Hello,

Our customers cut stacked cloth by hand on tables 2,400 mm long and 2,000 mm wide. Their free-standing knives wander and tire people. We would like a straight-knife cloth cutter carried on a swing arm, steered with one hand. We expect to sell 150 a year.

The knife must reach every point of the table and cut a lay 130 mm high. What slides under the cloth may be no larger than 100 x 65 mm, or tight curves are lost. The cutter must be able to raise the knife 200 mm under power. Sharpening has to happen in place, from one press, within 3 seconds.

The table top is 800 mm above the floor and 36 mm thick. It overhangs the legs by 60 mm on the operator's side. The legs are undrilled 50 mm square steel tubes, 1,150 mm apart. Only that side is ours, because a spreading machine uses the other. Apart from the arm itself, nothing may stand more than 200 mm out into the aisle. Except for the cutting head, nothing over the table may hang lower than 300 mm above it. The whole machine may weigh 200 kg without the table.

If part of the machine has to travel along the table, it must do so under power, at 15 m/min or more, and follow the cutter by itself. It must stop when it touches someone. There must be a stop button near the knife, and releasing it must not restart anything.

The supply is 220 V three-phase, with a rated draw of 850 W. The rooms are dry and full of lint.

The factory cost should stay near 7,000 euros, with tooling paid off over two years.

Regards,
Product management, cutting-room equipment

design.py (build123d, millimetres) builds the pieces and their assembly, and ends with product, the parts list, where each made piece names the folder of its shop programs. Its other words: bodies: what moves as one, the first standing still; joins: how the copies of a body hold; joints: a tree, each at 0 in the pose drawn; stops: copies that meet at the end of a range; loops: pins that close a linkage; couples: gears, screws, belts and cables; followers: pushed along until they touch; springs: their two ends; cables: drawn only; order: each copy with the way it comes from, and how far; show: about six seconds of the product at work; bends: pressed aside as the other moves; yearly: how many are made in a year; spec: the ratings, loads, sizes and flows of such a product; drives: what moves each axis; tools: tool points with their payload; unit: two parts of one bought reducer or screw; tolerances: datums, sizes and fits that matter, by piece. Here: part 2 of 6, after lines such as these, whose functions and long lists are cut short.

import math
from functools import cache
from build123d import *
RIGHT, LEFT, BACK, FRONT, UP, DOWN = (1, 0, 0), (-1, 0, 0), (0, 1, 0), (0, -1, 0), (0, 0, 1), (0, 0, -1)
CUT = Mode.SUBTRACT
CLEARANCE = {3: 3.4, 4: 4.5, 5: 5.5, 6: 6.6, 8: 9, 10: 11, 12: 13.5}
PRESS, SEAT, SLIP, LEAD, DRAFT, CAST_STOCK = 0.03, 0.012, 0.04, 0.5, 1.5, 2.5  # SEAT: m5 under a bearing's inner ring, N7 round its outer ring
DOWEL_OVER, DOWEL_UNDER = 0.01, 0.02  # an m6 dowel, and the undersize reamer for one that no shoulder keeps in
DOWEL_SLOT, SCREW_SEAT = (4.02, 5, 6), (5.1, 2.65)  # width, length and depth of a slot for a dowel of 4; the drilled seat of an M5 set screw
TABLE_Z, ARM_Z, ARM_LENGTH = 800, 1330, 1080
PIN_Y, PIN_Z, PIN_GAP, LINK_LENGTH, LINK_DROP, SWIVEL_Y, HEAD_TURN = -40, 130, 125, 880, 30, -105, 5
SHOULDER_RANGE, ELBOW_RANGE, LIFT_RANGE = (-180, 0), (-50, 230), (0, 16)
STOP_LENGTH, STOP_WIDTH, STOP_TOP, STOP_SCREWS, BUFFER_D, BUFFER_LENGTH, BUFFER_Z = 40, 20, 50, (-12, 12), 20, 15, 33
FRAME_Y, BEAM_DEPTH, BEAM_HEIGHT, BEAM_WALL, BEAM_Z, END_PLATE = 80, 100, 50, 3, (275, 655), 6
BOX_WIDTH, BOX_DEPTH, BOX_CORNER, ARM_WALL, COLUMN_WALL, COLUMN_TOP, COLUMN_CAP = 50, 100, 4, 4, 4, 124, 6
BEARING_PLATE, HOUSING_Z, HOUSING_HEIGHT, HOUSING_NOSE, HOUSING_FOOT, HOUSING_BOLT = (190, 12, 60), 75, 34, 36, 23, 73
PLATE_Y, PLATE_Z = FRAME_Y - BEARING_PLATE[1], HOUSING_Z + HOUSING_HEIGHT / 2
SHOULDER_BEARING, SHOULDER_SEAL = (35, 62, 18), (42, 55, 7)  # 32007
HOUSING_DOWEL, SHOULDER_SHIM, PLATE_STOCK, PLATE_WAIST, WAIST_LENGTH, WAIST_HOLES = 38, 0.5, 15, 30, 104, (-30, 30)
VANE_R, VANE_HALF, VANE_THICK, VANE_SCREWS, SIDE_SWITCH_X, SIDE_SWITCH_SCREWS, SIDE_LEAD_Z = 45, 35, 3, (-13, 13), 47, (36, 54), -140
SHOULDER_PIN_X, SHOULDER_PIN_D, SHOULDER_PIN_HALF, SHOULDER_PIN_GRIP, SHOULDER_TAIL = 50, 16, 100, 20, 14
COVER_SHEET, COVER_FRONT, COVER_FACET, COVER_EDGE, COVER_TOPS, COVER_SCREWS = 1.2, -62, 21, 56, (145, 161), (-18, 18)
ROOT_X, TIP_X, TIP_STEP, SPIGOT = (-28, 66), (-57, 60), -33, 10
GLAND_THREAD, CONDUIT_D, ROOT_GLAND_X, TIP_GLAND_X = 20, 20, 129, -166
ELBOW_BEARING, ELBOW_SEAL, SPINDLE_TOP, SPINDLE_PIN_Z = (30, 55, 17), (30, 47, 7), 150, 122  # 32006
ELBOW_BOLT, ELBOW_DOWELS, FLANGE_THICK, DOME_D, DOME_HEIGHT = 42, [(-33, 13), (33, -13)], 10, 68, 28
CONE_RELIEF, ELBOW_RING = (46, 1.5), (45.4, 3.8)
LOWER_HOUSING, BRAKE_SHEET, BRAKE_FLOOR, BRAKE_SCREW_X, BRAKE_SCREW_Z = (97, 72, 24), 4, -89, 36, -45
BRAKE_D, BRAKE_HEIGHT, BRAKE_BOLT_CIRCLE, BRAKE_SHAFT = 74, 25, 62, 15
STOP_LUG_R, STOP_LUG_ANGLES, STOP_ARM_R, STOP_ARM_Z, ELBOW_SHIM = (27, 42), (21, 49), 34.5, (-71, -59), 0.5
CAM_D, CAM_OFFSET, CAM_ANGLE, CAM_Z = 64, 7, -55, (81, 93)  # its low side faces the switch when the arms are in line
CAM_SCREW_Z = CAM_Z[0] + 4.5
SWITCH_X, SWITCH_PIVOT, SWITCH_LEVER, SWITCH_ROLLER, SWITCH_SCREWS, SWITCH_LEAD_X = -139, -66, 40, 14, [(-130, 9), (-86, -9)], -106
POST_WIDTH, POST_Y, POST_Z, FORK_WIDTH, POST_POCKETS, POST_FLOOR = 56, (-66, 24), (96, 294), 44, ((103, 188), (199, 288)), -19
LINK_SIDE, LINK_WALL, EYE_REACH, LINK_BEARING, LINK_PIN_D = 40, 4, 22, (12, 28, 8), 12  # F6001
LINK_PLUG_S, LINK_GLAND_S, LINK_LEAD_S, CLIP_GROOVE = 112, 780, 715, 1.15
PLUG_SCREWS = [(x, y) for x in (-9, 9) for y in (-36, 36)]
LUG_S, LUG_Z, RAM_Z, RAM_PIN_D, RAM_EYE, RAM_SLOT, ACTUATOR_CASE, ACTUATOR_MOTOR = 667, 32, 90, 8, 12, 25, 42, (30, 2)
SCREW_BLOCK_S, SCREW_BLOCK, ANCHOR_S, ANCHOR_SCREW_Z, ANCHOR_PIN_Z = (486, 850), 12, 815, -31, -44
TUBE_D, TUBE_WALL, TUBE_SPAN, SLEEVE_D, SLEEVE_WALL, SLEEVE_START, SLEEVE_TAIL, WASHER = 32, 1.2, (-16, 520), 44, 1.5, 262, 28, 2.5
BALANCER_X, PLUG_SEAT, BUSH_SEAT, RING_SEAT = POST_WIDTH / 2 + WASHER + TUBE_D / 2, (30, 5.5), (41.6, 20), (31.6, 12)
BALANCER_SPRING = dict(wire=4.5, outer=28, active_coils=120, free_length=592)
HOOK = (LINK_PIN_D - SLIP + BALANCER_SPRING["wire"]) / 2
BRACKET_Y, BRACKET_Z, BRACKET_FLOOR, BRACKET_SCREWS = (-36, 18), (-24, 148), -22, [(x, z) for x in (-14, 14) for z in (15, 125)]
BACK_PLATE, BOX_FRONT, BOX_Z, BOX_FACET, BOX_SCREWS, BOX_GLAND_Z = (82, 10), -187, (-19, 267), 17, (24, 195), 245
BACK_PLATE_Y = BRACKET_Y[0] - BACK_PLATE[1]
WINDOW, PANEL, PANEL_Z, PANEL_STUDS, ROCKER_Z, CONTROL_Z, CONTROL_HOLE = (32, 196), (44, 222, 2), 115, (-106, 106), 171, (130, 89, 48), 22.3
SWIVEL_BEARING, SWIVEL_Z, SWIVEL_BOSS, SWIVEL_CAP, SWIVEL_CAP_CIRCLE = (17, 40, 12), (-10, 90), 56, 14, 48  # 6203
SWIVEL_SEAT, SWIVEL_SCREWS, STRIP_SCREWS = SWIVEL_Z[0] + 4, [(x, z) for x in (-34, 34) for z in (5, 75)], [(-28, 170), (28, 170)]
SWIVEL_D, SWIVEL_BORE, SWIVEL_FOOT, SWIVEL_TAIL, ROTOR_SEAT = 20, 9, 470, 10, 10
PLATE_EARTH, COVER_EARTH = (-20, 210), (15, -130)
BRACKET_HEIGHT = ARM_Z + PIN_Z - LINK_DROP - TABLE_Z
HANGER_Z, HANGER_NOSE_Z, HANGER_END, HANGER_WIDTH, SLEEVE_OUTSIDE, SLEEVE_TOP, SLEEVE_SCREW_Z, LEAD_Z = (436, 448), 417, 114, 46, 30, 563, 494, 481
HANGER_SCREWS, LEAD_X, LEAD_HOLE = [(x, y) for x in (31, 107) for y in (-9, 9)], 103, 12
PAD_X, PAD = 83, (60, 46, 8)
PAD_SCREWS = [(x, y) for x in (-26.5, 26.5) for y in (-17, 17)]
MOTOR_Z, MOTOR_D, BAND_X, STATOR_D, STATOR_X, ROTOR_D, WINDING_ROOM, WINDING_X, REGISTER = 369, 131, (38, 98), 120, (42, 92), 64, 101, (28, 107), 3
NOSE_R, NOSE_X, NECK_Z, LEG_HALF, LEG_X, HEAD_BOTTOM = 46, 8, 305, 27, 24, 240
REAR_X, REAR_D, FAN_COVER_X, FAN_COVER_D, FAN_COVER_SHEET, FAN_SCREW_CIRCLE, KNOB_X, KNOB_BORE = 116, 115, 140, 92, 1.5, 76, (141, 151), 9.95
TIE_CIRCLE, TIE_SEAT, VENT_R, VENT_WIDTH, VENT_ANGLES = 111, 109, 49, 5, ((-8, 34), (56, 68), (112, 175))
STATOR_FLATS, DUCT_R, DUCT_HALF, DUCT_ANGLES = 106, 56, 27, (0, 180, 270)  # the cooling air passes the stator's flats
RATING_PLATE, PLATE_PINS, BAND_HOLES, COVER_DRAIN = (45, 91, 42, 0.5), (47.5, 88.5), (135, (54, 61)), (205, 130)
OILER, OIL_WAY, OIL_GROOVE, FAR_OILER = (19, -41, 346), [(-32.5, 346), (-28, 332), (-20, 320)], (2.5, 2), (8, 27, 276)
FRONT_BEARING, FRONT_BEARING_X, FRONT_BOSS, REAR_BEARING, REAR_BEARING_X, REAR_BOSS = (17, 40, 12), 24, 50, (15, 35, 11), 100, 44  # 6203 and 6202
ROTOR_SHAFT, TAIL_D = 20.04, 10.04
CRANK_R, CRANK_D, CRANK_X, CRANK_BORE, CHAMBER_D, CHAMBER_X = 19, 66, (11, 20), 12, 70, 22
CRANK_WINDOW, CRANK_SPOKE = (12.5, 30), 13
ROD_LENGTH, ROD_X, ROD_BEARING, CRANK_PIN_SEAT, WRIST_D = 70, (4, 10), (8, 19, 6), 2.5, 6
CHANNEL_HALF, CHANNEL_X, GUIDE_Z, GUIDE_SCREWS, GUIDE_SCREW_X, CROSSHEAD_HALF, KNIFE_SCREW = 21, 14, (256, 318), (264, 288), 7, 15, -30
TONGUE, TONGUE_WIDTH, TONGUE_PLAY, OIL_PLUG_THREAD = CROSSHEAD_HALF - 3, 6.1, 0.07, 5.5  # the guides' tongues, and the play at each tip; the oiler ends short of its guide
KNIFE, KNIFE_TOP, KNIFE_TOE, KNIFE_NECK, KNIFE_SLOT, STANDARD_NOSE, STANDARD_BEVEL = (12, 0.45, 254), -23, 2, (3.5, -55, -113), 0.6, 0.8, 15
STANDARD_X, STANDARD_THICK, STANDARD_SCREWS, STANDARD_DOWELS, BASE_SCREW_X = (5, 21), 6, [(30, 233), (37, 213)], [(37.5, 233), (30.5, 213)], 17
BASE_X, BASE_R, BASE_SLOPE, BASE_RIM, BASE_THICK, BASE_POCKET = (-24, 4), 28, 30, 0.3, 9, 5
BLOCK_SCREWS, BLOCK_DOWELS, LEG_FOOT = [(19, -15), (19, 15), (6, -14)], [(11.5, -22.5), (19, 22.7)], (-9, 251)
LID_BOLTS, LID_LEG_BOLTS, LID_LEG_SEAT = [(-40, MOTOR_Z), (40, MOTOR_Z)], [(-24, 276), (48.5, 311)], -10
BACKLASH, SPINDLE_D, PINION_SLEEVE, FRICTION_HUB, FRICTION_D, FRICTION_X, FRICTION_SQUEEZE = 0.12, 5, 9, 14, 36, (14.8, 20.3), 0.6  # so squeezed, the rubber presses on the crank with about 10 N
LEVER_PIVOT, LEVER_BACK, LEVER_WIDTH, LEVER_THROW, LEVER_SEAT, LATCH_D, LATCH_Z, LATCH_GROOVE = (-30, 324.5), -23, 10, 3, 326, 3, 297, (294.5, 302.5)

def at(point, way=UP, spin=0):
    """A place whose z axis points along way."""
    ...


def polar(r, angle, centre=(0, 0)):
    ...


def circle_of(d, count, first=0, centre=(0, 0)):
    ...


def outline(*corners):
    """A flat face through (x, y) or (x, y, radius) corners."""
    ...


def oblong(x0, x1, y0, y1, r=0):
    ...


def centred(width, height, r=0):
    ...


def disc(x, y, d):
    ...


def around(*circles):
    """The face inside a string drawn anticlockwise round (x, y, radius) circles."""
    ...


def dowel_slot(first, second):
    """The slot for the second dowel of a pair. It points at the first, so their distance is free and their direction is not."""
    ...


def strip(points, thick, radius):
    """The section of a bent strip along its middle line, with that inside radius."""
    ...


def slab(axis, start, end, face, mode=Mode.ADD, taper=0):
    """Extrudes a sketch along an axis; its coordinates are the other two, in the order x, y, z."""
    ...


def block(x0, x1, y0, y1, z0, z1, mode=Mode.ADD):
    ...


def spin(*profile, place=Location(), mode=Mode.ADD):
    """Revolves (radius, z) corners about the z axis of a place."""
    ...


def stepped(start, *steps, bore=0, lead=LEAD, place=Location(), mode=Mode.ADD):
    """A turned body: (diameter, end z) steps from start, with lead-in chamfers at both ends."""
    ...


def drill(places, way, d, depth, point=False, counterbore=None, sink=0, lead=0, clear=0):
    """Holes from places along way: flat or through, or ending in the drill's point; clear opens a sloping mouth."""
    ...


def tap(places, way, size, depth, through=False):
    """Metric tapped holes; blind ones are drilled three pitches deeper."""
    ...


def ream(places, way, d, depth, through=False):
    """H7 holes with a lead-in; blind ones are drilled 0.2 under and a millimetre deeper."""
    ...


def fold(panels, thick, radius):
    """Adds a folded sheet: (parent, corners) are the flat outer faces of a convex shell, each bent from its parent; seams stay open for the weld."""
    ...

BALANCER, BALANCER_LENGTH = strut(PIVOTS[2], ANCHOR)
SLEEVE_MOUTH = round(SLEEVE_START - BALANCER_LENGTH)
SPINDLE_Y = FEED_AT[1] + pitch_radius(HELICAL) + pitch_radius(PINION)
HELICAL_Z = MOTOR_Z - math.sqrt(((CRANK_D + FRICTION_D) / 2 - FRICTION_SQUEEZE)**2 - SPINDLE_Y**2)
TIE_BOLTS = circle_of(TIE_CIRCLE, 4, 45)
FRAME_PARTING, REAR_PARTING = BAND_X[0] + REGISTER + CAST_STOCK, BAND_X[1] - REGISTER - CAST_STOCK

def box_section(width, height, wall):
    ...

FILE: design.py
def make_shoulder_housing():
    """Holds a 32007 cup and a 42 x 55 lip seal."""
    nose, step, foot, end = HOUSING_NOSE, SHOULDER_PIN_D / 2 + BUFFER_LENGTH, PLATE_Y - HOUSING_FOOT, HOUSING_BOLT + 16
    side = [(nose, -nose, nose), (nose, step, 4.5), (SHOULDER_PIN_X + 9.5, step), (SHOULDER_PIN_X + 9.5, foot, 4.5), (end, foot, 3), (end, PLATE_Y)]
    with BuildPart() as housing:
        slab("z", 0, HOUSING_HEIGHT, outline(*side, *[(-c[0], *c[1:]) for c in reversed(side)]))
        drill([(0, 0, HOUSING_HEIGHT)], DOWN, SHOULDER_BEARING[1] - SEAT, SHOULDER_BEARING[2], lead=LEAD)
        drill([(0, 0, 0)], UP, SHOULDER_SEAL[1], HOUSING_HEIGHT, lead=LEAD)
        drill([(x, foot, HOUSING_HEIGHT / 2) for x in (-HOUSING_BOLT, HOUSING_BOLT)], BACK, CLEARANCE[12], HOUSING_FOOT)
        tap([(x, step, HOUSING_HEIGHT / 2) for x in (-SHOULDER_PIN_X, SHOULDER_PIN_X)], BACK, 6, 10)
        ream([(x, PLATE_Y, HOUSING_HEIGHT / 2) for x in (-HOUSING_DOWEL, HOUSING_DOWEL)], FRONT, 8, 11)
        tap([(x, y, HOUSING_HEIGHT) for x in (-SIDE_SWITCH_X, SIDE_SWITCH_X) for y in SIDE_SWITCH_SCREWS], DOWN, 3, 9.5)
    return housing.part


def make_shoulder_shaft():
    outer, d = HOUSING_Z + HOUSING_HEIGHT, SHOULDER_BEARING[0]
    with BuildPart() as shaft:  # M35 x 1.5 for the nut that clamps cones, spacers, shims and arm
        stepped(-outer - 6, (44, -outer), (d - SLIP / 2, outer + SHOULDER_TAIL), lead=1)
        tap([(0, y, -outer - 6) for y in VANE_SCREWS], UP, 4, 9)
    return shaft.part


def make_shoulder_vane():
    """It points away from the arm, and covers a side switch when the arm stands over 25 degrees to the other side."""
    with BuildPart() as vane:
        with BuildSketch() as plan:
            Circle(VANE_R)
            Polygon((0, 0), polar(2 * VANE_R, 180 - VANE_HALF), polar(2 * VANE_R, 180 + VANE_HALF), align=None, mode=Mode.INTERSECT)
            Circle(20)
            fillet([v for v in plan.vertices() if v.X < -1], 2)
        extrude(amount=-VANE_THICK)
        drill([(0, y, 0) for y in VANE_SCREWS], DOWN, CLEARANCE[4], VANE_THICK)
    return vane.part


def make_shoulder_pin():
    """It stands out above and below the arm, and meets a buffer on each housing."""
    top, d = BOX_DEPTH / 2, SHOULDER_PIN_D
    with BuildPart() as pin:
        stepped(-SHOULDER_PIN_HALF, (d - SLIP / 2, top - SHOULDER_PIN_GRIP), (d + PRESS, top), (d + 3, top + 3), (d, SHOULDER_PIN_HALF), lead=1)
    return pin.part


def make_shoulder_spacer():
    """The shims between spacers and cones are chosen to take the play out of both bearings."""
    with BuildPart() as spacer:
        stepped(BOX_DEPTH / 2, (SHOULDER_SEAL[0], HOUSING_Z + HOUSING_HEIGHT - SHOULDER_BEARING[2] - SHOULDER_SHIM), bore=SHOULDER_BEARING[0] + 0.2)
    return spacer.part


def hood(width, front, back, low, top, facet):
    """The faces of a cover with bevelled edges, open behind and below."""
    a, b, y, z = width / 2 - facet, width / 2, front + facet, top - facet
    faces = [(None, [(-a, front, low), (a, front, low), (a, front, z), (-a, front, z)]), (0, [(-a, front, z), (a, front, z), (a, y, top), (-a, y, top)]),
             (1, [(-a, y, top), (a, y, top), (a, back, top), (-a, back, top)])]
    for s in (-1, 1):
        k = len(faces)
        faces += [(0, [(s * a, front, low), (s * b, y, low), (s * b, y, z), (s * a, front, z)]), (k, [(s * b, y, low), (s * b, back, low), (s * b, back, z), (s * b, y, z)]),
                  (k, [(s * a, front, z), (s * b, y, z), (s * a, y, top)]), (k + 1, [(s * b, y, z), (s * b, back, z), (s * a, back, top), (s * a, y, top)])]
    return faces


def make_shoulder_cover(top):
    with BuildPart() as cover:
        fold(hood(BEARING_PLATE[0] + 2 * COVER_SHEET, COVER_FRONT, FRAME_Y, COVER_EDGE, top, COVER_FACET), COVER_SHEET, COVER_SHEET)
        for side in (-1, 1):
            drill([(side * BEARING_PLATE[0] / 2, (PLATE_Y + FRAME_Y) / 2, PLATE_Z + z) for z in COVER_SCREWS], (side, 0, 0), CLEARANCE[4], COVER_SHEET)
    return cover.part


def make_upper_cover():
    return make_shoulder_cover(COVER_TOPS[0])


def make_lower_cover():
    return make_shoulder_cover(COVER_TOPS[1])


# ---------------------------------------------------------------- inner arm and elbow

def arm_spigot():
    return centred(BOX_WIDTH - 2 * ARM_WALL - 0.4, BOX_DEPTH - 2 * ARM_WALL - 0.4, 3)


def make_root_block():
    with BuildPart() as root:
        slab("x", *ROOT_X, centred(BOX_WIDTH, BOX_DEPTH))
        slab("x", ROOT_X[1], ROOT_X[1] + SPIGOT, arm_spigot())
        drill([(0, 0, BOX_DEPTH / 2)], DOWN, SHOULDER_BEARING[0], BOX_DEPTH, lead=LEAD)
        ream([(SHOULDER_PIN_X, 0, BOX_DEPTH / 2)], DOWN, SHOULDER_PIN_D, BOX_DEPTH, through=True)
    return root.part


def make_inner_arm():
    top, tip = BOX_DEPTH / 2, ARM_LENGTH
    with BuildPart() as arm:
        slab("x", ROOT_X[1], tip + TIP_X[0], box_section(BOX_WIDTH, BOX_DEPTH, ARM_WALL))
        tap([(ROOT_GLAND_X, 0, top), (tip + TIP_GLAND_X, 0, top)], DOWN, GLAND_THREAD, ARM_WALL, through=True)  # M20 x 1.5
        tap([(tip + x, y, top) for x, y in SWITCH_SCREWS], DOWN, 4, ARM_WALL, through=True)
        drill([(tip + SWITCH_LEAD_X, 0, top)], DOWN, 6, ARM_WALL)
        tap([(ROOT_GLAND_X, 0, -top)], UP, 4, ARM_WALL, through=True)  # the earth screw is driven through the gland's hole
        tap([(tip + TIP_GLAND_X, 0, -top)], UP, 16, ARM_WALL, through=True)  # M16 x 1
    return arm.part


def make_elbow_block():
    top = BOX_DEPTH / 2
    with BuildPart() as tip:
        slab("x", *TIP_X, centred(BOX_WIDTH, BOX_DEPTH))
        slab("x", TIP_X[0], TIP_X[0] - SPIGOT, arm_spigot())
        block(TIP_X[0] + 5, TIP_X[1], -BOX_WIDTH, BOX_WIDTH, -top, TIP_STEP, CUT)
        drill([(0, 0, top)], DOWN, 42, BOX_DEPTH)
        for z, way in ((top, DOWN), (TIP_STEP, UP)):
            tap([(x, 0, z) for x in (-ELBOW_BOLT, ELBOW_BOLT)], way, 8, 19)
            ream([(*p, z) for p in ELBOW_DOWELS], way, 5, 7)
            drill([(0, 0, z)], way, *CONE_RELIEF)  # clears the turning cone
    return tip.part


def bearing_seat(z, way, height, shim=0):
    """The seats of a 32006 cup and its lip seal, and two dowel holes."""
    drill([(0, 0, z)], way, ELBOW_BEARING[1] - SEAT, ELBOW_BEARING[2] + shim, lead=LEAD)
    drill([(0, 0, z)], way, ELBOW_SEAL[1], height)
    ream([(*p, z) for p in ELBOW_DOWELS], way, 5, 6)


def make_elbow_ring():
    """It shuts the mouth of a bearing's seat, which is wider than the arm."""
    with BuildPart() as ring:
        stepped(0, (ELBOW_BEARING[1] - 0.1, ELBOW_RING[1]), bore=ELBOW_RING[0], lead=0.3)
    return ring.part


def dome_casting():
    with BuildPart() as dome:
        slab("z", -CAST_STOCK, FLANGE_THICK, around((ELBOW_BOLT, 0, 11), (0, 0, DOME_D / 2 + 1), (-ELBOW_BOLT, 0, 11), (0, 0, DOME_D / 2 + 1)), taper=DRAFT)
        spin((0, 0), (DOME_D / 2 + 0.4, 0), (DOME_D / 2, 16), (27, DOME_HEIGHT), (0, DOME_HEIGHT))
    return dome.part


def make_elbow_dome():
    with BuildPart() as dome:
        add(dome_casting())
        block(-DOME_D, DOME_D, -DOME_D, DOME_D, -CAST_STOCK, 0, CUT)
        bearing_seat(0, UP, DOME_HEIGHT, ELBOW_SHIM)  # the shim is chosen to take the play out of both bearings
        drill([(x, 0, 0) for x in (-ELBOW_BOLT, ELBOW_BOLT)], UP, CLEARANCE[8], FLANGE_THICK)
        drill([(x, 0, DOME_HEIGHT) for x in (-ELBOW_BOLT, ELBOW_BOLT)], DOWN, 15, DOME_HEIGHT - FLANGE_THICK + 1)  # spot faces
    return dome.part


def make_lower_housing():
    (width, depth, height), (inner, outer), (first, last) = LOWER_HOUSING, STOP_LUG_R, STOP_LUG_ANGLES
    with BuildPart() as housing:
        slab("z", -height, 0, centred(width, depth, 2))
        slab("z", STOP_ARM_Z[0] - TIP_STEP, -height, outline(*[polar(r, a) for r, a in ((inner, first), (outer, first), (outer, last), (inner, last))]))  # the elbow's stop
        bearing_seat(0, DOWN, height)
        drill([(x, 0, -height) for x in (-ELBOW_BOLT, ELBOW_BOLT)], UP, CLEARANCE[8], height)
        for side in (-1, 1):
            tap([(x, side * depth / 2, BRAKE_SCREW_Z - TIP_STEP) for x in (-BRAKE_SCREW_X, BRAKE_SCREW_X)], (0, -side, 0), 4, 8)
    return housing.part


def make_elbow_spindle():
    (d, _, width), top = ELBOW_BEARING, BOX_DEPTH / 2
    with BuildPart() as spindle:
        stepped(BRAKE_FLOOR - BRAKE_HEIGHT - 8, (BRAKE_SHAFT - SLIP / 2, STOP_ARM_Z[0] - 1), (d - SLIP / 2, TIP_STEP - width), (d + SEAT, TIP_STEP), (36, top), (d + SEAT, top + width), (d - SLIP / 2, SPINDLE_TOP), lead=1)
        block(BRAKE_SHAFT / 2 - 1.5, d, -d, d, BRAKE_FLOOR - 40, BRAKE_FLOOR + 2, CUT)
        ream([(-d / 2, 0, SPINDLE_PIN_Z)], RIGHT, 8, d, through=True)
        ream([(d / 2, 0, sum(STOP_ARM_Z) / 2)], LEFT, 6, d, through=True)
        drill([(*polar(d / 2, CAM_ANGLE), CAM_SCREW_Z)], (*polar(-1, CAM_ANGLE), 0), *SCREW_SEAT, point=True)  # the cam's set screw sits here, and clocks the cam
    return spindle.part


def make_stop_arm():
    """Its lug meets that of the lower housing at both ends of the elbow's swing."""
    first, last, reach, hub = STOP_LUG_ANGLES[1] - ELBOW_RANGE[0], STOP_LUG_ANGLES[0] - ELBOW_RANGE[1] + 360, STOP_ARM_R, 22
    with BuildPart() as arm:
        with BuildSketch(Plane.XY.offset(STOP_ARM_Z[0])) as plan:
            Circle(reach)
            Polygon((0, 0), polar(2 * reach, first), polar(2 * reach, last), align=None, mode=Mode.INTERSECT)
            Circle(hub)
            fillet([v for v in plan.vertices() if abs(math.hypot(v.X, v.Y) - hub) < 0.01 and v.Y > 1], 4.5)
        extrude(amount=STOP_ARM_Z[1] - STOP_ARM_Z[0])
        drill([(0, 0, STOP_ARM_Z[1])], DOWN, ELBOW_BEARING[0], 20, lead=LEAD)
        ream([(hub, 0, sum(STOP_ARM_Z) / 2)], LEFT, 6 - DOWEL_UNDER, 2 * hub, through=True)
    return arm.part


def make_brake_bracket():
    t, side = BRAKE_SHEET, (LOWER_HOUSING[1] + BRAKE_SHEET) / 2
    top, floor = TIP_STEP - 3, BRAKE_FLOOR + t / 2
    with BuildPart() as bracket:
        slab("x", -LOWER_HOUSING[0] / 2, LOWER_HOUSING[0] / 2, strip([(-side, top), (-side, floor), (side, floor), (side, top)], t, t))
        drill([(x, -LOWER_HOUSING[1], BRAKE_SCREW_Z) for x in (-BRAKE_SCREW_X, BRAKE_SCREW_X)], BACK, CLEARANCE[4], 2 * LOWER_HOUSING[1])
        drill([(0, 0, BRAKE_FLOOR)], UP, 20, t)
        tap([(*p, BRAKE_FLOOR) for p in circle_of(BRAKE_BOLT_CIRCLE, 4, 45)], UP, 4, t, through=True)
    return bracket.part


def make_elbow_cam():
    with BuildPart() as cam:
        spin((0, CAM_Z[0]), (CAM_D / 2, CAM_Z[0]), (CAM_D / 2, CAM_Z[0] + 7), (CAM_D / 2 - 12, CAM_Z[1]), (0, CAM_Z[1]), place=Pos(CAM_OFFSET, 0, 0))
        drill([(0, 0, CAM_Z[0])], UP, ELBOW_BEARING[0], 20, lead=LEAD)
        tap([(CAM_OFFSET + CAM_D / 2, 0, CAM_SCREW_Z)], LEFT, 5, CAM_OFFSET + (CAM_D - ELBOW_BEARING[0]) / 2 + 1, through=True)
    return cam.part


def make_post():
    half = POST_WIDTH / 2
    with BuildPart() as post:
        slab("x", -half, half, outline((POST_Y[0], POST_Z[0]), (POST_Y[1], POST_Z[0]), (POST_Y[1], POST_Z[1], 14), (POST_Y[0], POST_Z[1])))
        for low, high in POST_POCKETS:
            slab("y", POST_Y[0], POST_FLOOR, oblong(-FORK_WIDTH / 2, FORK_WIDTH / 2, low, high, 6.5), CUT)
        drill([(0, 0, POST_Z[0])], UP, ELBOW_BEARING[0], SPINDLE_TOP - POST_Z[0], lead=LEAD)
        ream([(half, PIN_Y, PIN_Z + z) for z in (0, PIN_GAP)], LEFT, LINK_PIN_D, POST_WIDTH, through=True)
        ream([(half, 0, SPINDLE_PIN_Z)], LEFT, 8 - DOWEL_UNDER, 51)
    return post.part


# ---------------------------------------------------------------- parallelogram and balancers

def make_link_eye():
    half, inside = LINK_SIDE / 2, LINK_SIDE - 2 * LINK_WALL - 0.4
    with BuildPart() as eye:
        slab("x", -half, half, outline((-EYE_REACH, -half), (half, -half, half), (half, half, half), (-EYE_REACH, half)))
        slab("y", -EYE_REACH, -EYE_REACH - SPIGOT, centred(inside, inside, 3))
        drill([(half, 0, 0)], LEFT, LINK_BEARING[1] - SEAT, LINK_SIDE, lead=LEAD)
        drill([(-half, 0, 0)], RIGHT, LINK_BEARING[1] - SEAT, 1, lead=LEAD)
    return eye.part


def link_tube():
    slab("y", -EYE_REACH, EYE_REACH - LINK_LENGTH, box_section(LINK_SIDE, LINK_SIDE, LINK_WALL))


def make_lower_link():
    with BuildPart() as link:
        link_tube()
        drill([(0, -LINK_LENGTH / 2, -LINK_SIDE / 2)], UP, 4, LINK_WALL)  # weld vent
    return link.part


def make_upper_link():
    top = LINK_SIDE / 2
    with BuildPart() as link:
        link_tube()
        drill([(0, -LINK_PLUG_S, top)], DOWN, 18, LINK_WALL)
        tap([(x, y - LINK_PLUG_S, top) for x, y in PLUG_SCREWS], DOWN, 3, LINK_WALL, through=True)
        tap([(0, -LINK_GLAND_S, top)], DOWN, GLAND_THREAD, LINK_WALL, through=True)  # M20 x 1.5
        drill([(0, -LINK_LEAD_S, -top)], UP, 12, LINK_WALL)
    return link.part


def make_actuator_lug():
    base = LINK_SIDE / 2 - LUG_Z
    with BuildPart() as lug:
        slab("x", -14, 14, outline((-11, base), (11, base), (11, 11, 11), (-11, 11, 11)))
        block(-RAM_EYE / 2 - 0.2, RAM_EYE / 2 + 0.2, -20, 20, base + 3, 20, CUT)
        ream([(14, 0, 0)], LEFT, RAM_PIN_D - DOWEL_UNDER, 28, through=True)
    return lug.part


def make_screw_block():
    with BuildPart() as bearer:
        slab("y", -SCREW_BLOCK / 2, SCREW_BLOCK / 2, outline((-17, -LINK_SIDE / 2), (-17, -50, 4), (17, -50, 4), (17, -LINK_SIDE / 2)))
        drill([(0, -SCREW_BLOCK / 2, ANCHOR_SCREW_Z)], BACK, 10.5, SCREW_BLOCK)
    return bearer.part


def make_spring_anchor():
    """The anchor screw moves it, to draw out the springs and to set the foot's pressure. Two jammed nuts at the far end turn the screw and bear the springs' pull; the near nut locks it."""
    half, screw = BALANCER_X - SLEEVE_D / 2 - WASHER, ANCHOR_SCREW_Z - ANCHOR_PIN_Z
    with BuildPart() as anchor:
        slab("x", -half, half, oblong(-12, 12, -10, -LINK_SIDE / 2 - ANCHOR_PIN_Z, 2))
        ream([(half, 0, 0)], LEFT, LINK_PIN_D, 2 * half, through=True)
        tap([(0, -12, screw)], BACK, 10, 24, through=True)
    return anchor.part


def clip_groove(z):
    """The steps of a pin's end beyond z, for a DIN 6799 clip of 9."""
    return (9, z + CLIP_GROOVE), (LINK_PIN_D - SLIP, z + 4)


def make_link_pin():
    half = POST_WIDTH / 2
    with BuildPart() as pin:
        stepped(-half - 2, (15, -half), (LINK_PIN_D - SLIP, half), *clip_groove(half))
    return pin.part


def make_cross_pin(half):
    with BuildPart() as pin:
        stepped(-half - 4, (LINK_PIN_D - SLIP, -half - CLIP_GROOVE), (9, -half), (LINK_PIN_D - SLIP, half), *clip_groove(half))
    return pin.part


def make_top_pin():
    return make_cross_pin(BALANCER_X + TUBE_D / 2)


def make_anchor_pin():
    return make_cross_pin(BALANCER_X + SLEEVE_D / 2)


def make_balancer_tube():
    with BuildPart() as tube:
        stepped(TUBE_SPAN[0], (TUBE_D, TUBE_SPAN[1] - RING_SEAT[1]), (RING_SEAT[0], TUBE_SPAN[1]), bore=TUBE_D - 2 * TUBE_WALL, lead=0)
        spin((0, 0), (PLUG_SEAT[0] / 2, 0), (PLUG_SEAT[0] / 2, PLUG_SEAT[1]), (0, PLUG_SEAT[1] + 5 * PLUG_SEAT[0] / 2), place=Pos(0, 0, TUBE_SPAN[0]), mode=CUT)
        drill([(-TUBE_D, 0, 0)], RIGHT, LINK_PIN_D + 0.1, 2 * TUBE_D)
    return tube.part


def make_balancer_sleeve():
    """From its pin, with the mouth toward -z."""
    with BuildPart() as sleeve:
        stepped(SLEEVE_MOUTH, (SLEEVE_D, SLEEVE_TAIL), bore=SLEEVE_D - 2 * SLEEVE_WALL, lead=0)
        spin((0, 0), (BUSH_SEAT[0] / 2, 0), (BUSH_SEAT[0] / 2, BUSH_SEAT[1]), (0, BUSH_SEAT[1] + 5 * BUSH_SEAT[0] / 2), place=Pos(0, 0, SLEEVE_MOUTH), mode=CUT)
        drill([(-SLEEVE_D, 0, 0)], RIGHT, LINK_PIN_D + 0.1, 2 * SLEEVE_D)
    return sleeve.part


def make_sleeve_bush():
    with BuildPart() as bush:
        stepped(0, (BUSH_SEAT[0] + 0.08, BUSH_SEAT[1]), bore=TUBE_D + 0.3)
    return bush.part


def make_guide_ring():
    with BuildPart() as ring:
        stepped(-RING_SEAT[1], (SLEEVE_D - 2 * SLEEVE_WALL - 0.5, 0), bore=RING_SEAT[0] - 0.08)
    return ring.part


def make_tube_plug():
    with BuildPart() as plug:
        stepped(-2, (TUBE_D, 0), (PLUG_SEAT[0] + 0.08, PLUG_SEAT[1] - 0.5))
    return plug.part


def coil(spring, length):
    with BuildPart() as coils:
        stepped(0, (spring["outer"], length), bore=spring["outer"] - 2 * spring["wire"], lead=0)
    return coils.part


def make_balancer_spring():
    """Hooked over the two cross pins."""
    with BuildPart() as spring:
        add(coil(BALANCER_SPRING, round(BALANCER_LENGTH + 2 * HOOK, 2)))
        drill([(0, -TUBE_D, z) for z in (HOOK, HOOK + BALANCER_LENGTH)], BACK, LINK_PIN_D - SLIP, 2 * TUBE_D)  # the eyes of its hooks
    return spring.part


# ---------------------------------------------------------------- end bracket, swivel and control box

def make_end_bracket():
    half, fork = POST_WIDTH / 2, FORK_WIDTH / 2
    with BuildPart() as bracket:
        block(-half, half, *BRACKET_Y, *BRACKET_Z)
        slab("y", BRACKET_FLOOR, BRACKET_Y[1], outline((-fork, -40), (fork, -40), (fork, RAM_Z - 12, 6.5), (-fork, RAM_Z - 12, 6.5)), CUT)
        slab("y", BRACKET_FLOOR, BRACKET_Y[1], outline((-fork, RAM_Z + 10, 6.5), (fork, RAM_Z + 10, 6.5), (fork, 170), (-fork, 170)), CUT)
        block(-fork, fork, 10, BRACKET_Y[1], RAM_Z - 30, RAM_Z + 30, CUT)
        slab("y", *BRACKET_Y, oblong(-RAM_EYE / 2 - 0.2, RAM_EYE / 2 + 0.2, RAM_Z - 20, RAM_Z + 30, 6.1), CUT)
        ream([(half, 0, z) for z in (0, PIN_GAP)], LEFT, LINK_PIN_D, POST_WIDTH, through=True)
        ream([(half, 0, RAM_Z)], LEFT, RAM_PIN_D - DOWEL_UNDER, 46)
        tap([(x, BRACKET_Y[0], z) for x, z in BRACKET_SCREWS], BACK, 8, BRACKET_FLOOR - BRACKET_Y[0], through=True)
    return bracket.part


def make_back_plate():
    half, top, bevel = BACK_PLATE[0] / 2, BOX_Z[1] - 2.5, BOX_FACET
    with BuildPart() as plate:
        slab("y", BACK_PLATE_Y, BRACKET_Y[0], outline((-half, BOX_Z[0]), (half, BOX_Z[0]), (half, top - bevel), (half - bevel, top), (bevel - half, top), (-half, top - bevel)))
        drill([(x, BACK_PLATE_Y, z) for x, z in BRACKET_SCREWS], BACK, CLEARANCE[8], BACK_PLATE[1], sink=2.24 * 8)
        for size, holes in ((6, SWIVEL_SCREWS), (3, STRIP_SCREWS), (4, [PLATE_EARTH]), (GLAND_THREAD, [(0, BOX_GLAND_Z)])):
            tap([(x, BACK_PLATE_Y, z) for x, z in holes], BACK, size, BACK_PLATE[1], through=True)
        for side in (-1, 1):
            tap([(side * half, BACK_PLATE_Y + BACK_PLATE[1] / 2, z) for z in BOX_SCREWS], (-side, 0, 0), 4, 9)
    return plate.part


def make_swivel_housing():
    back, boss = BACK_PLATE_Y - SWIVEL_Y, SWIVEL_BOSS / 2
    with BuildPart() as housing:
        slab("z", *SWIVEL_Z, outline((-boss, -boss, boss), (boss, -boss, boss), (boss, back - 10), (40, back - 10), (40, back), (-40, back), (-40, back - 10), (-boss, back - 10)))
        drill([(0, 0, SWIVEL_Z[1])], DOWN, SWIVEL_BEARING[1], SWIVEL_Z[1] - SWIVEL_SEAT, lead=LEAD)
        drill([(0, 0, SWIVEL_Z[0])], UP, SWIVEL_BEARING[1] - 5, SWIVEL_SEAT - SWIVEL_Z[0])
        tap([(*p, SWIVEL_Z[1]) for p in circle_of(SWIVEL_CAP_CIRCLE, 3, 90)], DOWN, 3, 9)
        drill([(x, back - 10, z) for x, z in SWIVEL_SCREWS], BACK, CLEARANCE[6], 10)
    return housing.part


def make_swivel_shaft():
    """From the table's height; hollow for the motor's lead, with M17 x 1 for its nut."""
    with BuildPart() as shaft:
        stepped(SWIVEL_FOOT, (SWIVEL_D - SLIP, BRACKET_HEIGHT + SWIVEL_SEAT), (SWIVEL_BEARING[0], BRACKET_HEIGHT + SWIVEL_Z[1] + SWIVEL_TAIL), bore=SWIVEL_BORE)
        drill([(0, 0, BRACKET_HEIGHT + SWIVEL_Z[1] + SWIVEL_TAIL)], DOWN, ROTOR_SEAT, 14, lead=LEAD)  # H7, for the slip ring's rotor
        drill([(SWIVEL_D / 2, 0, LEAD_Z)], LEFT, LEAD_HOLE, SWIVEL_D / 2, point=True)
        for side in (-1, 1):
            drill([(0, side * SWIVEL_D / 2, SLEEVE_SCREW_Z)], (0, -side, 0), *SCREW_SEAT, point=True)  # seats for the sleeve's set screws
    return shaft.part


def make_swivel_spacer(outside, bore):
    with BuildPart() as spacer:
        stepped(SWIVEL_SEAT + SWIVEL_BEARING[2], (outside, SWIVEL_Z[1] - SWIVEL_BEARING[2]), bore=bore, lead=0.3)
    return spacer.part


def make_outer_spacer():
    return make_swivel_spacer(SWIVEL_BEARING[1] - 0.2, 35)


def make_inner_spacer():
    return make_swivel_spacer(22, SWIVEL_BEARING[0] + 0.2)


def make_swivel_cap():
    with BuildPart() as cap:
        stepped(0, (SWIVEL_BOSS, SWIVEL_CAP), bore=34)
        drill([(*p, 0) for p in circle_of(SWIVEL_CAP_CIRCLE, 3, 90)], UP, CLEARANCE[3], SWIVEL_CAP)
    return cap.part


def make_control_cover():
    t = COVER_SHEET
    with BuildPart() as cover:
        fold(hood(BACK_PLATE[0] + 2 * t, BOX_FRONT, BRACKET_Y[0], *BOX_Z, BOX_FACET), t, t)
        slab("y", BOX_FRONT, BOX_FRONT + t, centred(*WINDOW, 1).moved(Pos(0, PANEL_Z)), CUT)
        drill([(0, BOX_FRONT, PANEL_Z + z) for z in PANEL_STUDS], BACK, 3, t)
        drill([(*COVER_EARTH, BOX_Z[1])], DOWN, 4, t)
        for side in (-1, 1):
            drill([(side * BACK_PLATE[0] / 2, BACK_PLATE_Y + BACK_PLATE[1] / 2, z) for z in BOX_SCREWS], (side, 0, 0), CLEARANCE[4], t)
    return cover.part


def make_control_panel():
    with BuildPart() as panel:
        with BuildSketch():
            with Locations((0, PANEL_Z)):
                RectangleRounded(*PANEL[:2], 2)
            with Locations((0, ROCKER_Z)):
                Rectangle(19.2, 27.2, mode=CUT)
            with Locations([(0, z) for z in CONTROL_Z]):
                Circle(CONTROL_HOLE / 2, mode=CUT)  # 22 mm controls
            with Locations([(0, PANEL_Z + z) for z in PANEL_STUDS]):
                Circle(CLEARANCE[3] / 2, mode=CUT)
        extrude(amount=-PANEL[2])
    return panel.part


# ---------------------------------------------------------------- hanger and motor

ALONG_MOTOR = at((0, 0, MOTOR_Z), RIGHT)


def on_motor(x, points):
    return [(x, y, MOTOR_Z + z) for y, z in points]


def make_hanger():
    low, top, nose, half = *HANGER_Z, SLEEVE_OUTSIDE / 2, HANGER_WIDTH / 2
    with BuildPart() as hanger:
        slab("y", -half, half, outline((-nose, HANGER_NOSE_Z), (7, HANGER_NOSE_Z), (20, low, 6.5), (HANGER_END, low), (HANGER_END, top), (-nose, top)))
        slab("z", HANGER_NOSE_Z, top, outline((-nose, -nose, nose), (40, -nose, 12), (50, -half, 4), (HANGER_END, -half, 2), (HANGER_END, half, 2), (50, half, 4), (40, nose, 12), (-nose, nose, nose)), Mode.INTERSECT)
        drill([(0, 0, top)], DOWN, 16, 7, lead=LEAD)
        drill([(*p, top) for p in HANGER_SCREWS], DOWN, CLEARANCE[5], top - low, counterbore=(9, 5.5))
        drill([(LEAD_X, 0, top)], DOWN, 7, top - low)
        tap([(PAD_X + x, y, top) for x, y in PAD_SCREWS], DOWN, 3, top - low, through=True)
    return hanger.part


def make_hanger_sleeve():
    with BuildPart() as sleeve:
        stepped(HANGER_Z[1] - 6, (15.9, HANGER_Z[1]), (SLEEVE_OUTSIDE, SLEEVE_TOP))
        drill([(0, 0, SLEEVE_TOP)], DOWN, SWIVEL_D, SLEEVE_TOP - SWIVEL_FOOT, lead=LEAD)  # 20 H7
        drill([(SLEEVE_OUTSIDE / 2, 0, LEAD_Z)], LEFT, LEAD_HOLE, SLEEVE_OUTSIDE / 2)
        tap([(0, -SLEEVE_OUTSIDE / 2, SLEEVE_SCREW_Z)], BACK, 5, SLEEVE_OUTSIDE, through=True)
    return sleeve.part


def make_plug_pad():
    with BuildPart() as pad:
        slab("z", -PAD[2], 0, centred(*PAD[:2], 2))
        slab("z", -PAD[2], 0, centred(47, 16, 4), CUT)
        drill([(*p, 0) for p in PAD_SCREWS], DOWN, CLEARANCE[3], PAD[2])
    return pad.part

def keyhole():
    """The joint between the head's frame and the sharpener housing."""
    reach = math.hypot(LEG_HALF, MOTOR_Z - NECK_Z)
    flank = math.degrees(math.atan2(NECK_Z - MOTOR_Z, LEG_HALF) + math.acos(NOSE_R / reach))
    a, b = polar(NOSE_R, flank, (0, MOTOR_Z)), polar(NOSE_R, 180 - flank, (0, MOTOR_Z))
    legs = Wire.make_polygon([b, (-LEG_HALF, NECK_Z), (-LEG_HALF, HEAD_BOTTOM - 2), (LEG_HALF, HEAD_BOTTOM - 2), (LEG_HALF, NECK_Z), a], close=False)
    return Face(Wire([*legs.edges(), Edge.make_three_point_arc(a, (0, MOTOR_Z + NOSE_R), b)]))


def friction_bulge():
    return around((SPINDLE_Y + 0.5, HELICAL_Z - 1, FRICTION_D / 2 + 7), (SPINDLE_Y, LATCH_Z + 3, 13))


def air_ducts(face, floor):
    """Opens the winding's room to the stator's flats, and notches the register there."""
    for angle in DUCT_ANGLES:
        with BuildSketch(mode=Mode.PRIVATE) as duct:
            Circle(DUCT_R)
            Rectangle(2 * DUCT_R, 2 * DUCT_HALF, align=(Align.MIN, Align.CENTER), rotation=angle, mode=Mode.INTERSECT)
            fillet([v for v in duct.vertices() if math.hypot(v.X, v.Y) > DUCT_R - 1], 3.2)
        slab("x", face, floor, duct.face().moved(Pos(0, MOTOR_Z)), CUT)


def blend(body, radius, *places):
    """Fillets the edges that pass nearest to the places."""
    fillet([body.edges().sort_by_distance(p)[0] for p in places], radius)


def top_boss(x0, x1, half=16):
    slab("x", x0, x1, oblong(-half, half, MOTOR_Z + 30, HANGER_Z[0] + CAST_STOCK), taper=DRAFT)


@cache
def frame_casting():
    """The head's frame as cast, parted behind its register."""
    with BuildPart() as frame:
        spin((0, NOSE_X), (NOSE_R - 1, NOSE_X - 1), (MOTOR_D / 2, BAND_X[0]), (MOTOR_D / 2 + 0.15, FRAME_PARTING), (0, FRAME_PARTING), place=ALONG_MOTOR)
        slab("x", -CAST_STOCK, FRAME_PARTING, keyhole(), taper=-DRAFT)
        slab("x", -CAST_STOCK, FRAME_PARTING, friction_bulge(), taper=-DRAFT)
        top_boss(FRAME_PARTING, 23)
        blend(frame, 3, (23, 0, MOTOR_Z + 55), (NOSE_X + 1, 0, MOTOR_Z + NOSE_R))
        floor, wall = CHAMBER_X - CAST_STOCK, CHAMBER_D / 2 - CAST_STOCK
        spin((0, -CAST_STOCK), (wall, -CAST_STOCK), (wall - 0.8, floor, 5), (0, floor), place=ALONG_MOTOR, mode=CUT)
    return frame.part


def make_head_frame():
    rear = BAND_X[0] + REGISTER
    with BuildPart() as frame:
        add(frame_casting())
        for span in ((-CAST_STOCK, 0), (BAND_X[0], FRAME_PARTING)):
            block(*span, -MOTOR_D, MOTOR_D, 0, 2 * MOTOR_Z, CUT)
        stepped(BAND_X[0] - 1, (STATOR_D - 0.2, rear), lead=0, place=ALONG_MOTOR)
        slab("x", LEG_X, BAND_X[0], oblong(-40, 70, 0, MOTOR_Z - 10).cut(disc(0, MOTOR_Z, MOTOR_D + 0.4)).face(), CUT)
        block(-1, rear, -40, 40, 0, HEAD_BOTTOM, CUT)
        block(-1, rear, -40, 40, HANGER_Z[0], 500, CUT)
        drill(on_motor(0, [(0, 0)]), RIGHT, CHAMBER_D, CHAMBER_X)
        slab("x", 0, CHANNEL_X, outline((LEG_FOOT[0], 0), (CHANNEL_HALF, 0), (CHANNEL_HALF, MOTOR_Z), (-CHANNEL_HALF, MOTOR_Z), (-CHANNEL_HALF, LEG_FOOT[1], 4.5), (*LEG_FOOT, 1)), CUT)
        slab("x", 0, CHAMBER_X, disc(SPINDLE_Y, HELICAL_Z - 1.2, FRICTION_D + 5), CUT)
        stepped(WINDING_X[0], (WINDING_ROOM, rear), bore=FRONT_BOSS, lead=0, place=ALONG_MOTOR, mode=CUT)
        stepped(FRONT_BEARING_X + FRONT_BEARING[2], (WINDING_ROOM, rear), lead=0, place=ALONG_MOTOR, mode=CUT)
        air_ducts(rear, WINDING_X[0])
        drill(on_motor(FRONT_BEARING_X + FRONT_BEARING[2], [(0, 0)]), LEFT, FRONT_BEARING[1], FRONT_BEARING[2], lead=LEAD)
        drill(on_motor(rear, [(0, 0)]), LEFT, 34, 30)
        with BuildSketch(Plane.YZ):
            for first, last in VENT_ANGLES:
                SlotArc(Edge.make_three_point_arc(*(polar(VENT_R, a, (0, MOTOR_Z)) for a in (first, (first + last) / 2, last))), VENT_WIDTH)
        extrude(amount=rear - 12, mode=CUT)
        with BuildSketch(Plane.YZ):  # a wick in this groove leads the oil past the crank, onto the near guide
            SlotArc(Edge.make_three_point_arc(*OIL_WAY), OIL_GROOVE[0])
        extrude(amount=OIL_GROOVE[1], mode=CUT)
        tap(on_motor(rear, TIE_BOLTS[:3]), LEFT, 5, 14, through=True)
        drill(on_motor(0, TIE_BOLTS[:3]), RIGHT, CLEARANCE[5], rear - 13)
        tap(on_motor(rear, TIE_BOLTS[3:]), LEFT, 5, 13.5)
        tap([(0, y, z) for y, z in LID_BOLTS], RIGHT, 4, 9.5)
        tap([(0, y, z) for y, z in LID_LEG_BOLTS], RIGHT, 3, 7.5)
        for side in (-1, 1):
            drill([(GUIDE_SCREW_X, side * LEG_HALF, z) for z in GUIDE_SCREWS], (0, -side, 0), CLEARANCE[3], 7, counterbore=(6, 3), clear=2 if side < 0 else 20)
        drill([(GUIDE_SCREW_X, LEG_HALF + 1, HEAD_BOTTOM + 10)], FRONT, 10, 8)  # reaches the knife's screw
        tap([(*p, HEAD_BOTTOM) for p in BLOCK_SCREWS[:2]], UP, 5, 12)
        tap([(*BLOCK_SCREWS[2], HEAD_BOTTOM)], UP, 5, LEG_FOOT[1] - HEAD_BOTTOM + 1, through=True)
        ream([(*BLOCK_DOWELS[0], HEAD_BOTTOM)], UP, 4, DOWEL_SLOT[2])
        slab("z", HEAD_BOTTOM, HEAD_BOTTOM + DOWEL_SLOT[2], dowel_slot(*BLOCK_DOWELS), CUT)
        tap([(*p, HANGER_Z[0]) for p in HANGER_SCREWS[:2]], DOWN, 5, 10)
        drill([Vector(*OILER) + Vector(0, -20, 0)], BACK, 15, 20)
        tap([OILER], BACK, 8, 7)
        drill([(0, *OIL_WAY[0])], RIGHT, OIL_GROOVE[0], OILER[0], point=True)
        drill([Vector(*FAR_OILER) + Vector(0, 2, 0)], FRONT, 15, 2)  # the far guide's oiler
        tap([FAR_OILER], FRONT, 8, LEG_HALF - CHANNEL_HALF, through=True)
    return frame.part


def make_stator_band():
    with BuildPart() as band:
        stepped(BAND_X[0], (MOTOR_D, BAND_X[1]), bore=STATOR_D - 0.1)  # shrunk on
        for angle, places in ((180, PLATE_PINS), BAND_HOLES):
            drill([(*polar(MOTOR_D / 2, angle), x) for x in places], (*[round(v, 6) for v in polar(-1, angle)], 0), 2, 4, point=True)
    return band.part


@cache
def rear_casting():
    with BuildPart() as rear:
        spin((0, REAR_PARTING), (MOTOR_D / 2 + 0.15, REAR_PARTING), (MOTOR_D / 2, BAND_X[1]), (REAR_D / 2, REAR_X), (0, REAR_X), place=ALONG_MOTOR)
        top_boss(REAR_PARTING, HANGER_END)
    return rear.part


def make_rear_housing():
    front, floor = BAND_X[1] - REGISTER, WINDING_X[1]
    with BuildPart() as rear:
        add(rear_casting())
        block(REAR_PARTING, BAND_X[1], -MOTOR_D, MOTOR_D, 0, 2 * MOTOR_Z, CUT)
        stepped(front, (STATOR_D - 0.2, BAND_X[1] + 1), lead=0, place=ALONG_MOTOR)
        block(front, REAR_X, -40, 40, HANGER_Z[0], 500, CUT)
        stepped(front, (WINDING_ROOM, floor), bore=REAR_BOSS, lead=0, place=ALONG_MOTOR, mode=CUT)
        stepped(front, (WINDING_ROOM, REAR_BEARING_X), lead=0, place=ALONG_MOTOR, mode=CUT)
        air_ducts(front, floor)
        drill(on_motor(REAR_BEARING_X, [(0, 0)]), RIGHT, REAR_BEARING[1], REAR_BEARING[2] + 1, lead=LEAD)  # with room for the wave washer
        drill(on_motor(REAR_X, [(0, 0)]), LEFT, 30, 10)
        drill(on_motor(REAR_X, circle_of(82, 6)), LEFT, 14, REAR_X - floor)  # air holes
        drill(on_motor(REAR_X, TIE_BOLTS), LEFT, CLEARANCE[5], REAR_X - front, counterbore=(12, REAR_X - TIE_SEAT))
        tap(on_motor(REAR_X, circle_of(FAN_SCREW_CIRCLE, 3, 90)), LEFT, 4, REAR_X - floor, through=True)
        tap([(*p, HANGER_Z[0]) for p in HANGER_SCREWS[2:]], DOWN, 5, 10)
        drill([(LEAD_X, 0, HANGER_Z[0])], DOWN, 7, 20)
    return rear.part


def fan_cover_line():
    """The middle of the fan cover's sheet, as (radius, z)."""
    t = FAN_COVER_SHEET
    return [(7, FAN_COVER_X - t / 2), ((FAN_COVER_D - t) / 2, FAN_COVER_X - t / 2), ((REAR_D - t) / 2 - 0.2, REAR_X + 0.5)]


def make_fan_cover():
    with BuildPart() as cover:
        revolve(strip(fan_cover_line(), FAN_COVER_SHEET, 4).moved(Plane.XZ.location), Axis.Z)
        drill([(*p, FAN_COVER_X) for p in circle_of(FAN_SCREW_CIRCLE, 3, 90)], DOWN, CLEARANCE[4], 2 * FAN_COVER_SHEET)
        drill([(*p, FAN_COVER_X) for p in circle_of(52, 12)], DOWN, 10, FAN_COVER_SHEET)  # air holes
        drill([(*polar(REAR_D / 2 - 4, COVER_DRAIN[0]), COVER_DRAIN[1])], (*polar(-1, COVER_DRAIN[0]), 0), 3, 7)
    return cover.part


def make_motor_shaft():
    front, rear = FRONT_BEARING_X + FRONT_BEARING[2], REAR_BEARING_X + REAR_BEARING[2]
    with BuildPart() as shaft:
        stepped(CRANK_X[0], (CRANK_BORE + PRESS, FRONT_BEARING_X), (FRONT_BEARING[0] + SEAT, front), (23, STATOR_X[0]), (ROTOR_SHAFT, REAR_BEARING_X), (REAR_BEARING[0] + SEAT, rear),
                (TAIL_D, KNOB_X[1] - 3))  # the tail is knurled for the fan and the knob
        slab("x", CRANK_BORE / 2 - 2.5, CRANK_BORE, oblong(-2, 2, CRANK_X[0] + 1, CRANK_X[0] + 11, 2), CUT)  # DIN 6885 key 4 x 4
    return shaft.part


def make_turning_knob():
    with BuildPart() as knob:
        spin((0, KNOB_X[1] - 3), (KNOB_BORE / 2, KNOB_X[1] - 3), (KNOB_BORE / 2, KNOB_X[0]), (14, KNOB_X[0], 1), (14, KNOB_X[1], 3), (0, KNOB_X[1]))
    return knob.part


# ---------------------------------------------------------------- knife drive

def make_crank():
    """Two windows beside the pin leave a counterweight for all that turns with the pin, and for over half of what slides."""
    with BuildPart() as crank:
        stepped(CRANK_X[0], (CRANK_D, CRANK_X[1]), (22, FRONT_BEARING_X), bore=CRANK_BORE)
        block(0, CRANK_BORE / 2 + 1.8, -2, 2, CRANK_X[0], FRONT_BEARING_X, CUT)
        drill([(-CRANK_R, 0, CRANK_X[0])], UP, ROD_BEARING[0], CRANK_PIN_SEAT, lead=0.3)
        tap([(-CRANK_R, 0, CRANK_X[0])], UP, 5, CRANK_X[1] - CRANK_X[0], through=True)
        with BuildSketch(Plane.XY.offset(CRANK_X[0])) as windows:
            Circle(CRANK_WINDOW[1])
            Circle(CRANK_WINDOW[0], mode=CUT)
            Rectangle(CRANK_D, CRANK_D, align=(Align.MIN, Align.CENTER), mode=CUT)
            Rectangle(CRANK_D, CRANK_SPOKE, mode=CUT)
            fillet(windows.vertices(), 2.6)
        extrude(amount=CRANK_X[1] - CRANK_X[0], mode=CUT)
    return crank.part


def make_crank_pin():
    """Its screw clamps the rod's bearing to the crank."""
    with BuildPart() as pin:
        stepped(ROD_X[0] - 1.5, (11, ROD_X[0]), (ROD_BEARING[0], CRANK_X[0] + CRANK_PIN_SEAT - 0.2), bore=5.2, lead=0.3)
    return pin.part


def make_connecting_rod():
    """From the big end toward -y."""
    with BuildPart() as rod:
        with BuildSketch(Plane.XY.offset(ROD_X[0])) as plan:
            Circle(12.5)
            with Locations((0, -ROD_LENGTH)):
                Circle(6.5)
            Rectangle(8, ROD_LENGTH, align=(Align.CENTER, Align.MAX))
            fillet([v for v in plan.vertices() if abs(abs(v.X) - 4) < 0.01], 6)
        extrude(amount=ROD_X[1] - ROD_X[0])
        ream([(0, 0, ROD_X[1])], DOWN, ROD_BEARING[1] - SEAT, ROD_X[1] - ROD_X[0], through=True)
        ream([(0, -ROD_LENGTH, ROD_X[1])], DOWN, WRIST_D + 2, ROD_X[1] - ROD_X[0], through=True)
    return rod.part


def make_crosshead():
    """About the wrist pin's height."""
    half = CROSSHEAD_HALF - 0.15
    with BuildPart() as crosshead:
        block(0.5, CHANNEL_X - 0.5, -half, half, -22, 8)
        block(0.5, CHANNEL_X - 0.5, -6, -KNIFE[1] / 2, KNIFE_SCREW - 6, -22)
        block(ROD_X[0] - 0.1, ROD_X[1] + 0.1, -half, half, -8, 8, CUT)
        for side in (-1, 1):
            block(ROD_X[0] - 0.1, ROD_X[1] + 0.1, side * (TONGUE - TONGUE_PLAY), side * 20, -22, 8, CUT)
        ream([(0.5, 0, 0)], RIGHT, WRIST_D, CHANNEL_X, through=True)
        tap([(GUIDE_SCREW_X, 0, KNIFE_SCREW)], FRONT, 4, 6, through=True)
    return crosshead.part


def make_crosshead_guide():
    """About its middle; the tongue points to -y."""
    half, middle = (GUIDE_Z[1] - GUIDE_Z[0]) / 2, sum(GUIDE_Z) / 2
    with BuildPart() as guide:
        block(-7, 7, CROSSHEAD_HALF, CHANNEL_HALF, -half, half)
        block(-TONGUE_WIDTH / 2, TONGUE_WIDTH / 2, TONGUE, CROSSHEAD_HALF, -half, half)
        tap([(0, CHANNEL_HALF, z - middle) for z in GUIDE_SCREWS], FRONT, 3, 10, through=True)
        drill([(0, CHANNEL_HALF, FAR_OILER[2] - middle)], FRONT, 2, 10)  # oil hole
    return guide.part


# ---------------------------------------------------------------- standard, base plate, handle and presser

def standard_plate(thick=STANDARD_THICK):
    (front, rear), top = STANDARD_X, HEAD_BOTTOM - 2
    with BuildPart() as plate:
        slab("y", -thick / 2, thick / 2, outline((front, BASE_POCKET), (rear, BASE_POCKET), (rear, 193, 4), (33, 193, 3.5), (33, 184), (42, 184), (42, top), (front, top)))
    return plate.part


def make_standard():
    front, half, top = STANDARD_X[0], STANDARD_THICK / 2, HEAD_BOTTOM
    with BuildPart() as standard:
        add(standard_plate())
        for side in (-1, 1):
            slab("z", 0, top, outline((front, side * STANDARD_NOSE), (front + (half - STANDARD_NOSE) / math.tan(math.radians(STANDARD_BEVEL)), side * half), (front, side * half)), CUT)
        block(front, KNIFE[0] + 0.1, -KNIFE_SLOT / 2, KNIFE_SLOT / 2, 0, top, CUT)
        drill([(x, -half, z) for x, z in STANDARD_SCREWS], BACK, CLEARANCE[4], STANDARD_THICK)
        ream([(x, half, z) for x, z in STANDARD_DOWELS[:1]], FRONT, 4, STANDARD_THICK, through=True)
        slab("y", -half, half, dowel_slot(*STANDARD_DOWELS), CUT)
        tap([(BASE_SCREW_X, 0, BASE_POCKET)], UP, 3, 8)
    return standard.part


def make_base_plate():
    half = STANDARD_THICK / 2 + 0.03
    with BuildPart() as base:
        slab("z", 0, BASE_RIM, around(*[(x, 0, BASE_R) for x in BASE_X]))
        slab("z", BASE_RIM, BASE_THICK, around(*[(x, 0, BASE_R) for x in BASE_X]), taper=90 - BASE_SLOPE)
        slab("z", BASE_POCKET, BASE_THICK, oblong(STANDARD_X[0] - 2, STANDARD_X[1] + 2.5, -half, half, 2.1), CUT)
        slab("z", 0, BASE_THICK, oblong(-2, KNIFE[0] + 1.1, -1.1, 1.1, 1.1), CUT)
        drill([(BASE_SCREW_X, 0, 0)], UP, CLEARANCE[3], BASE_POCKET, sink=2.24 * 3)
    return base.part
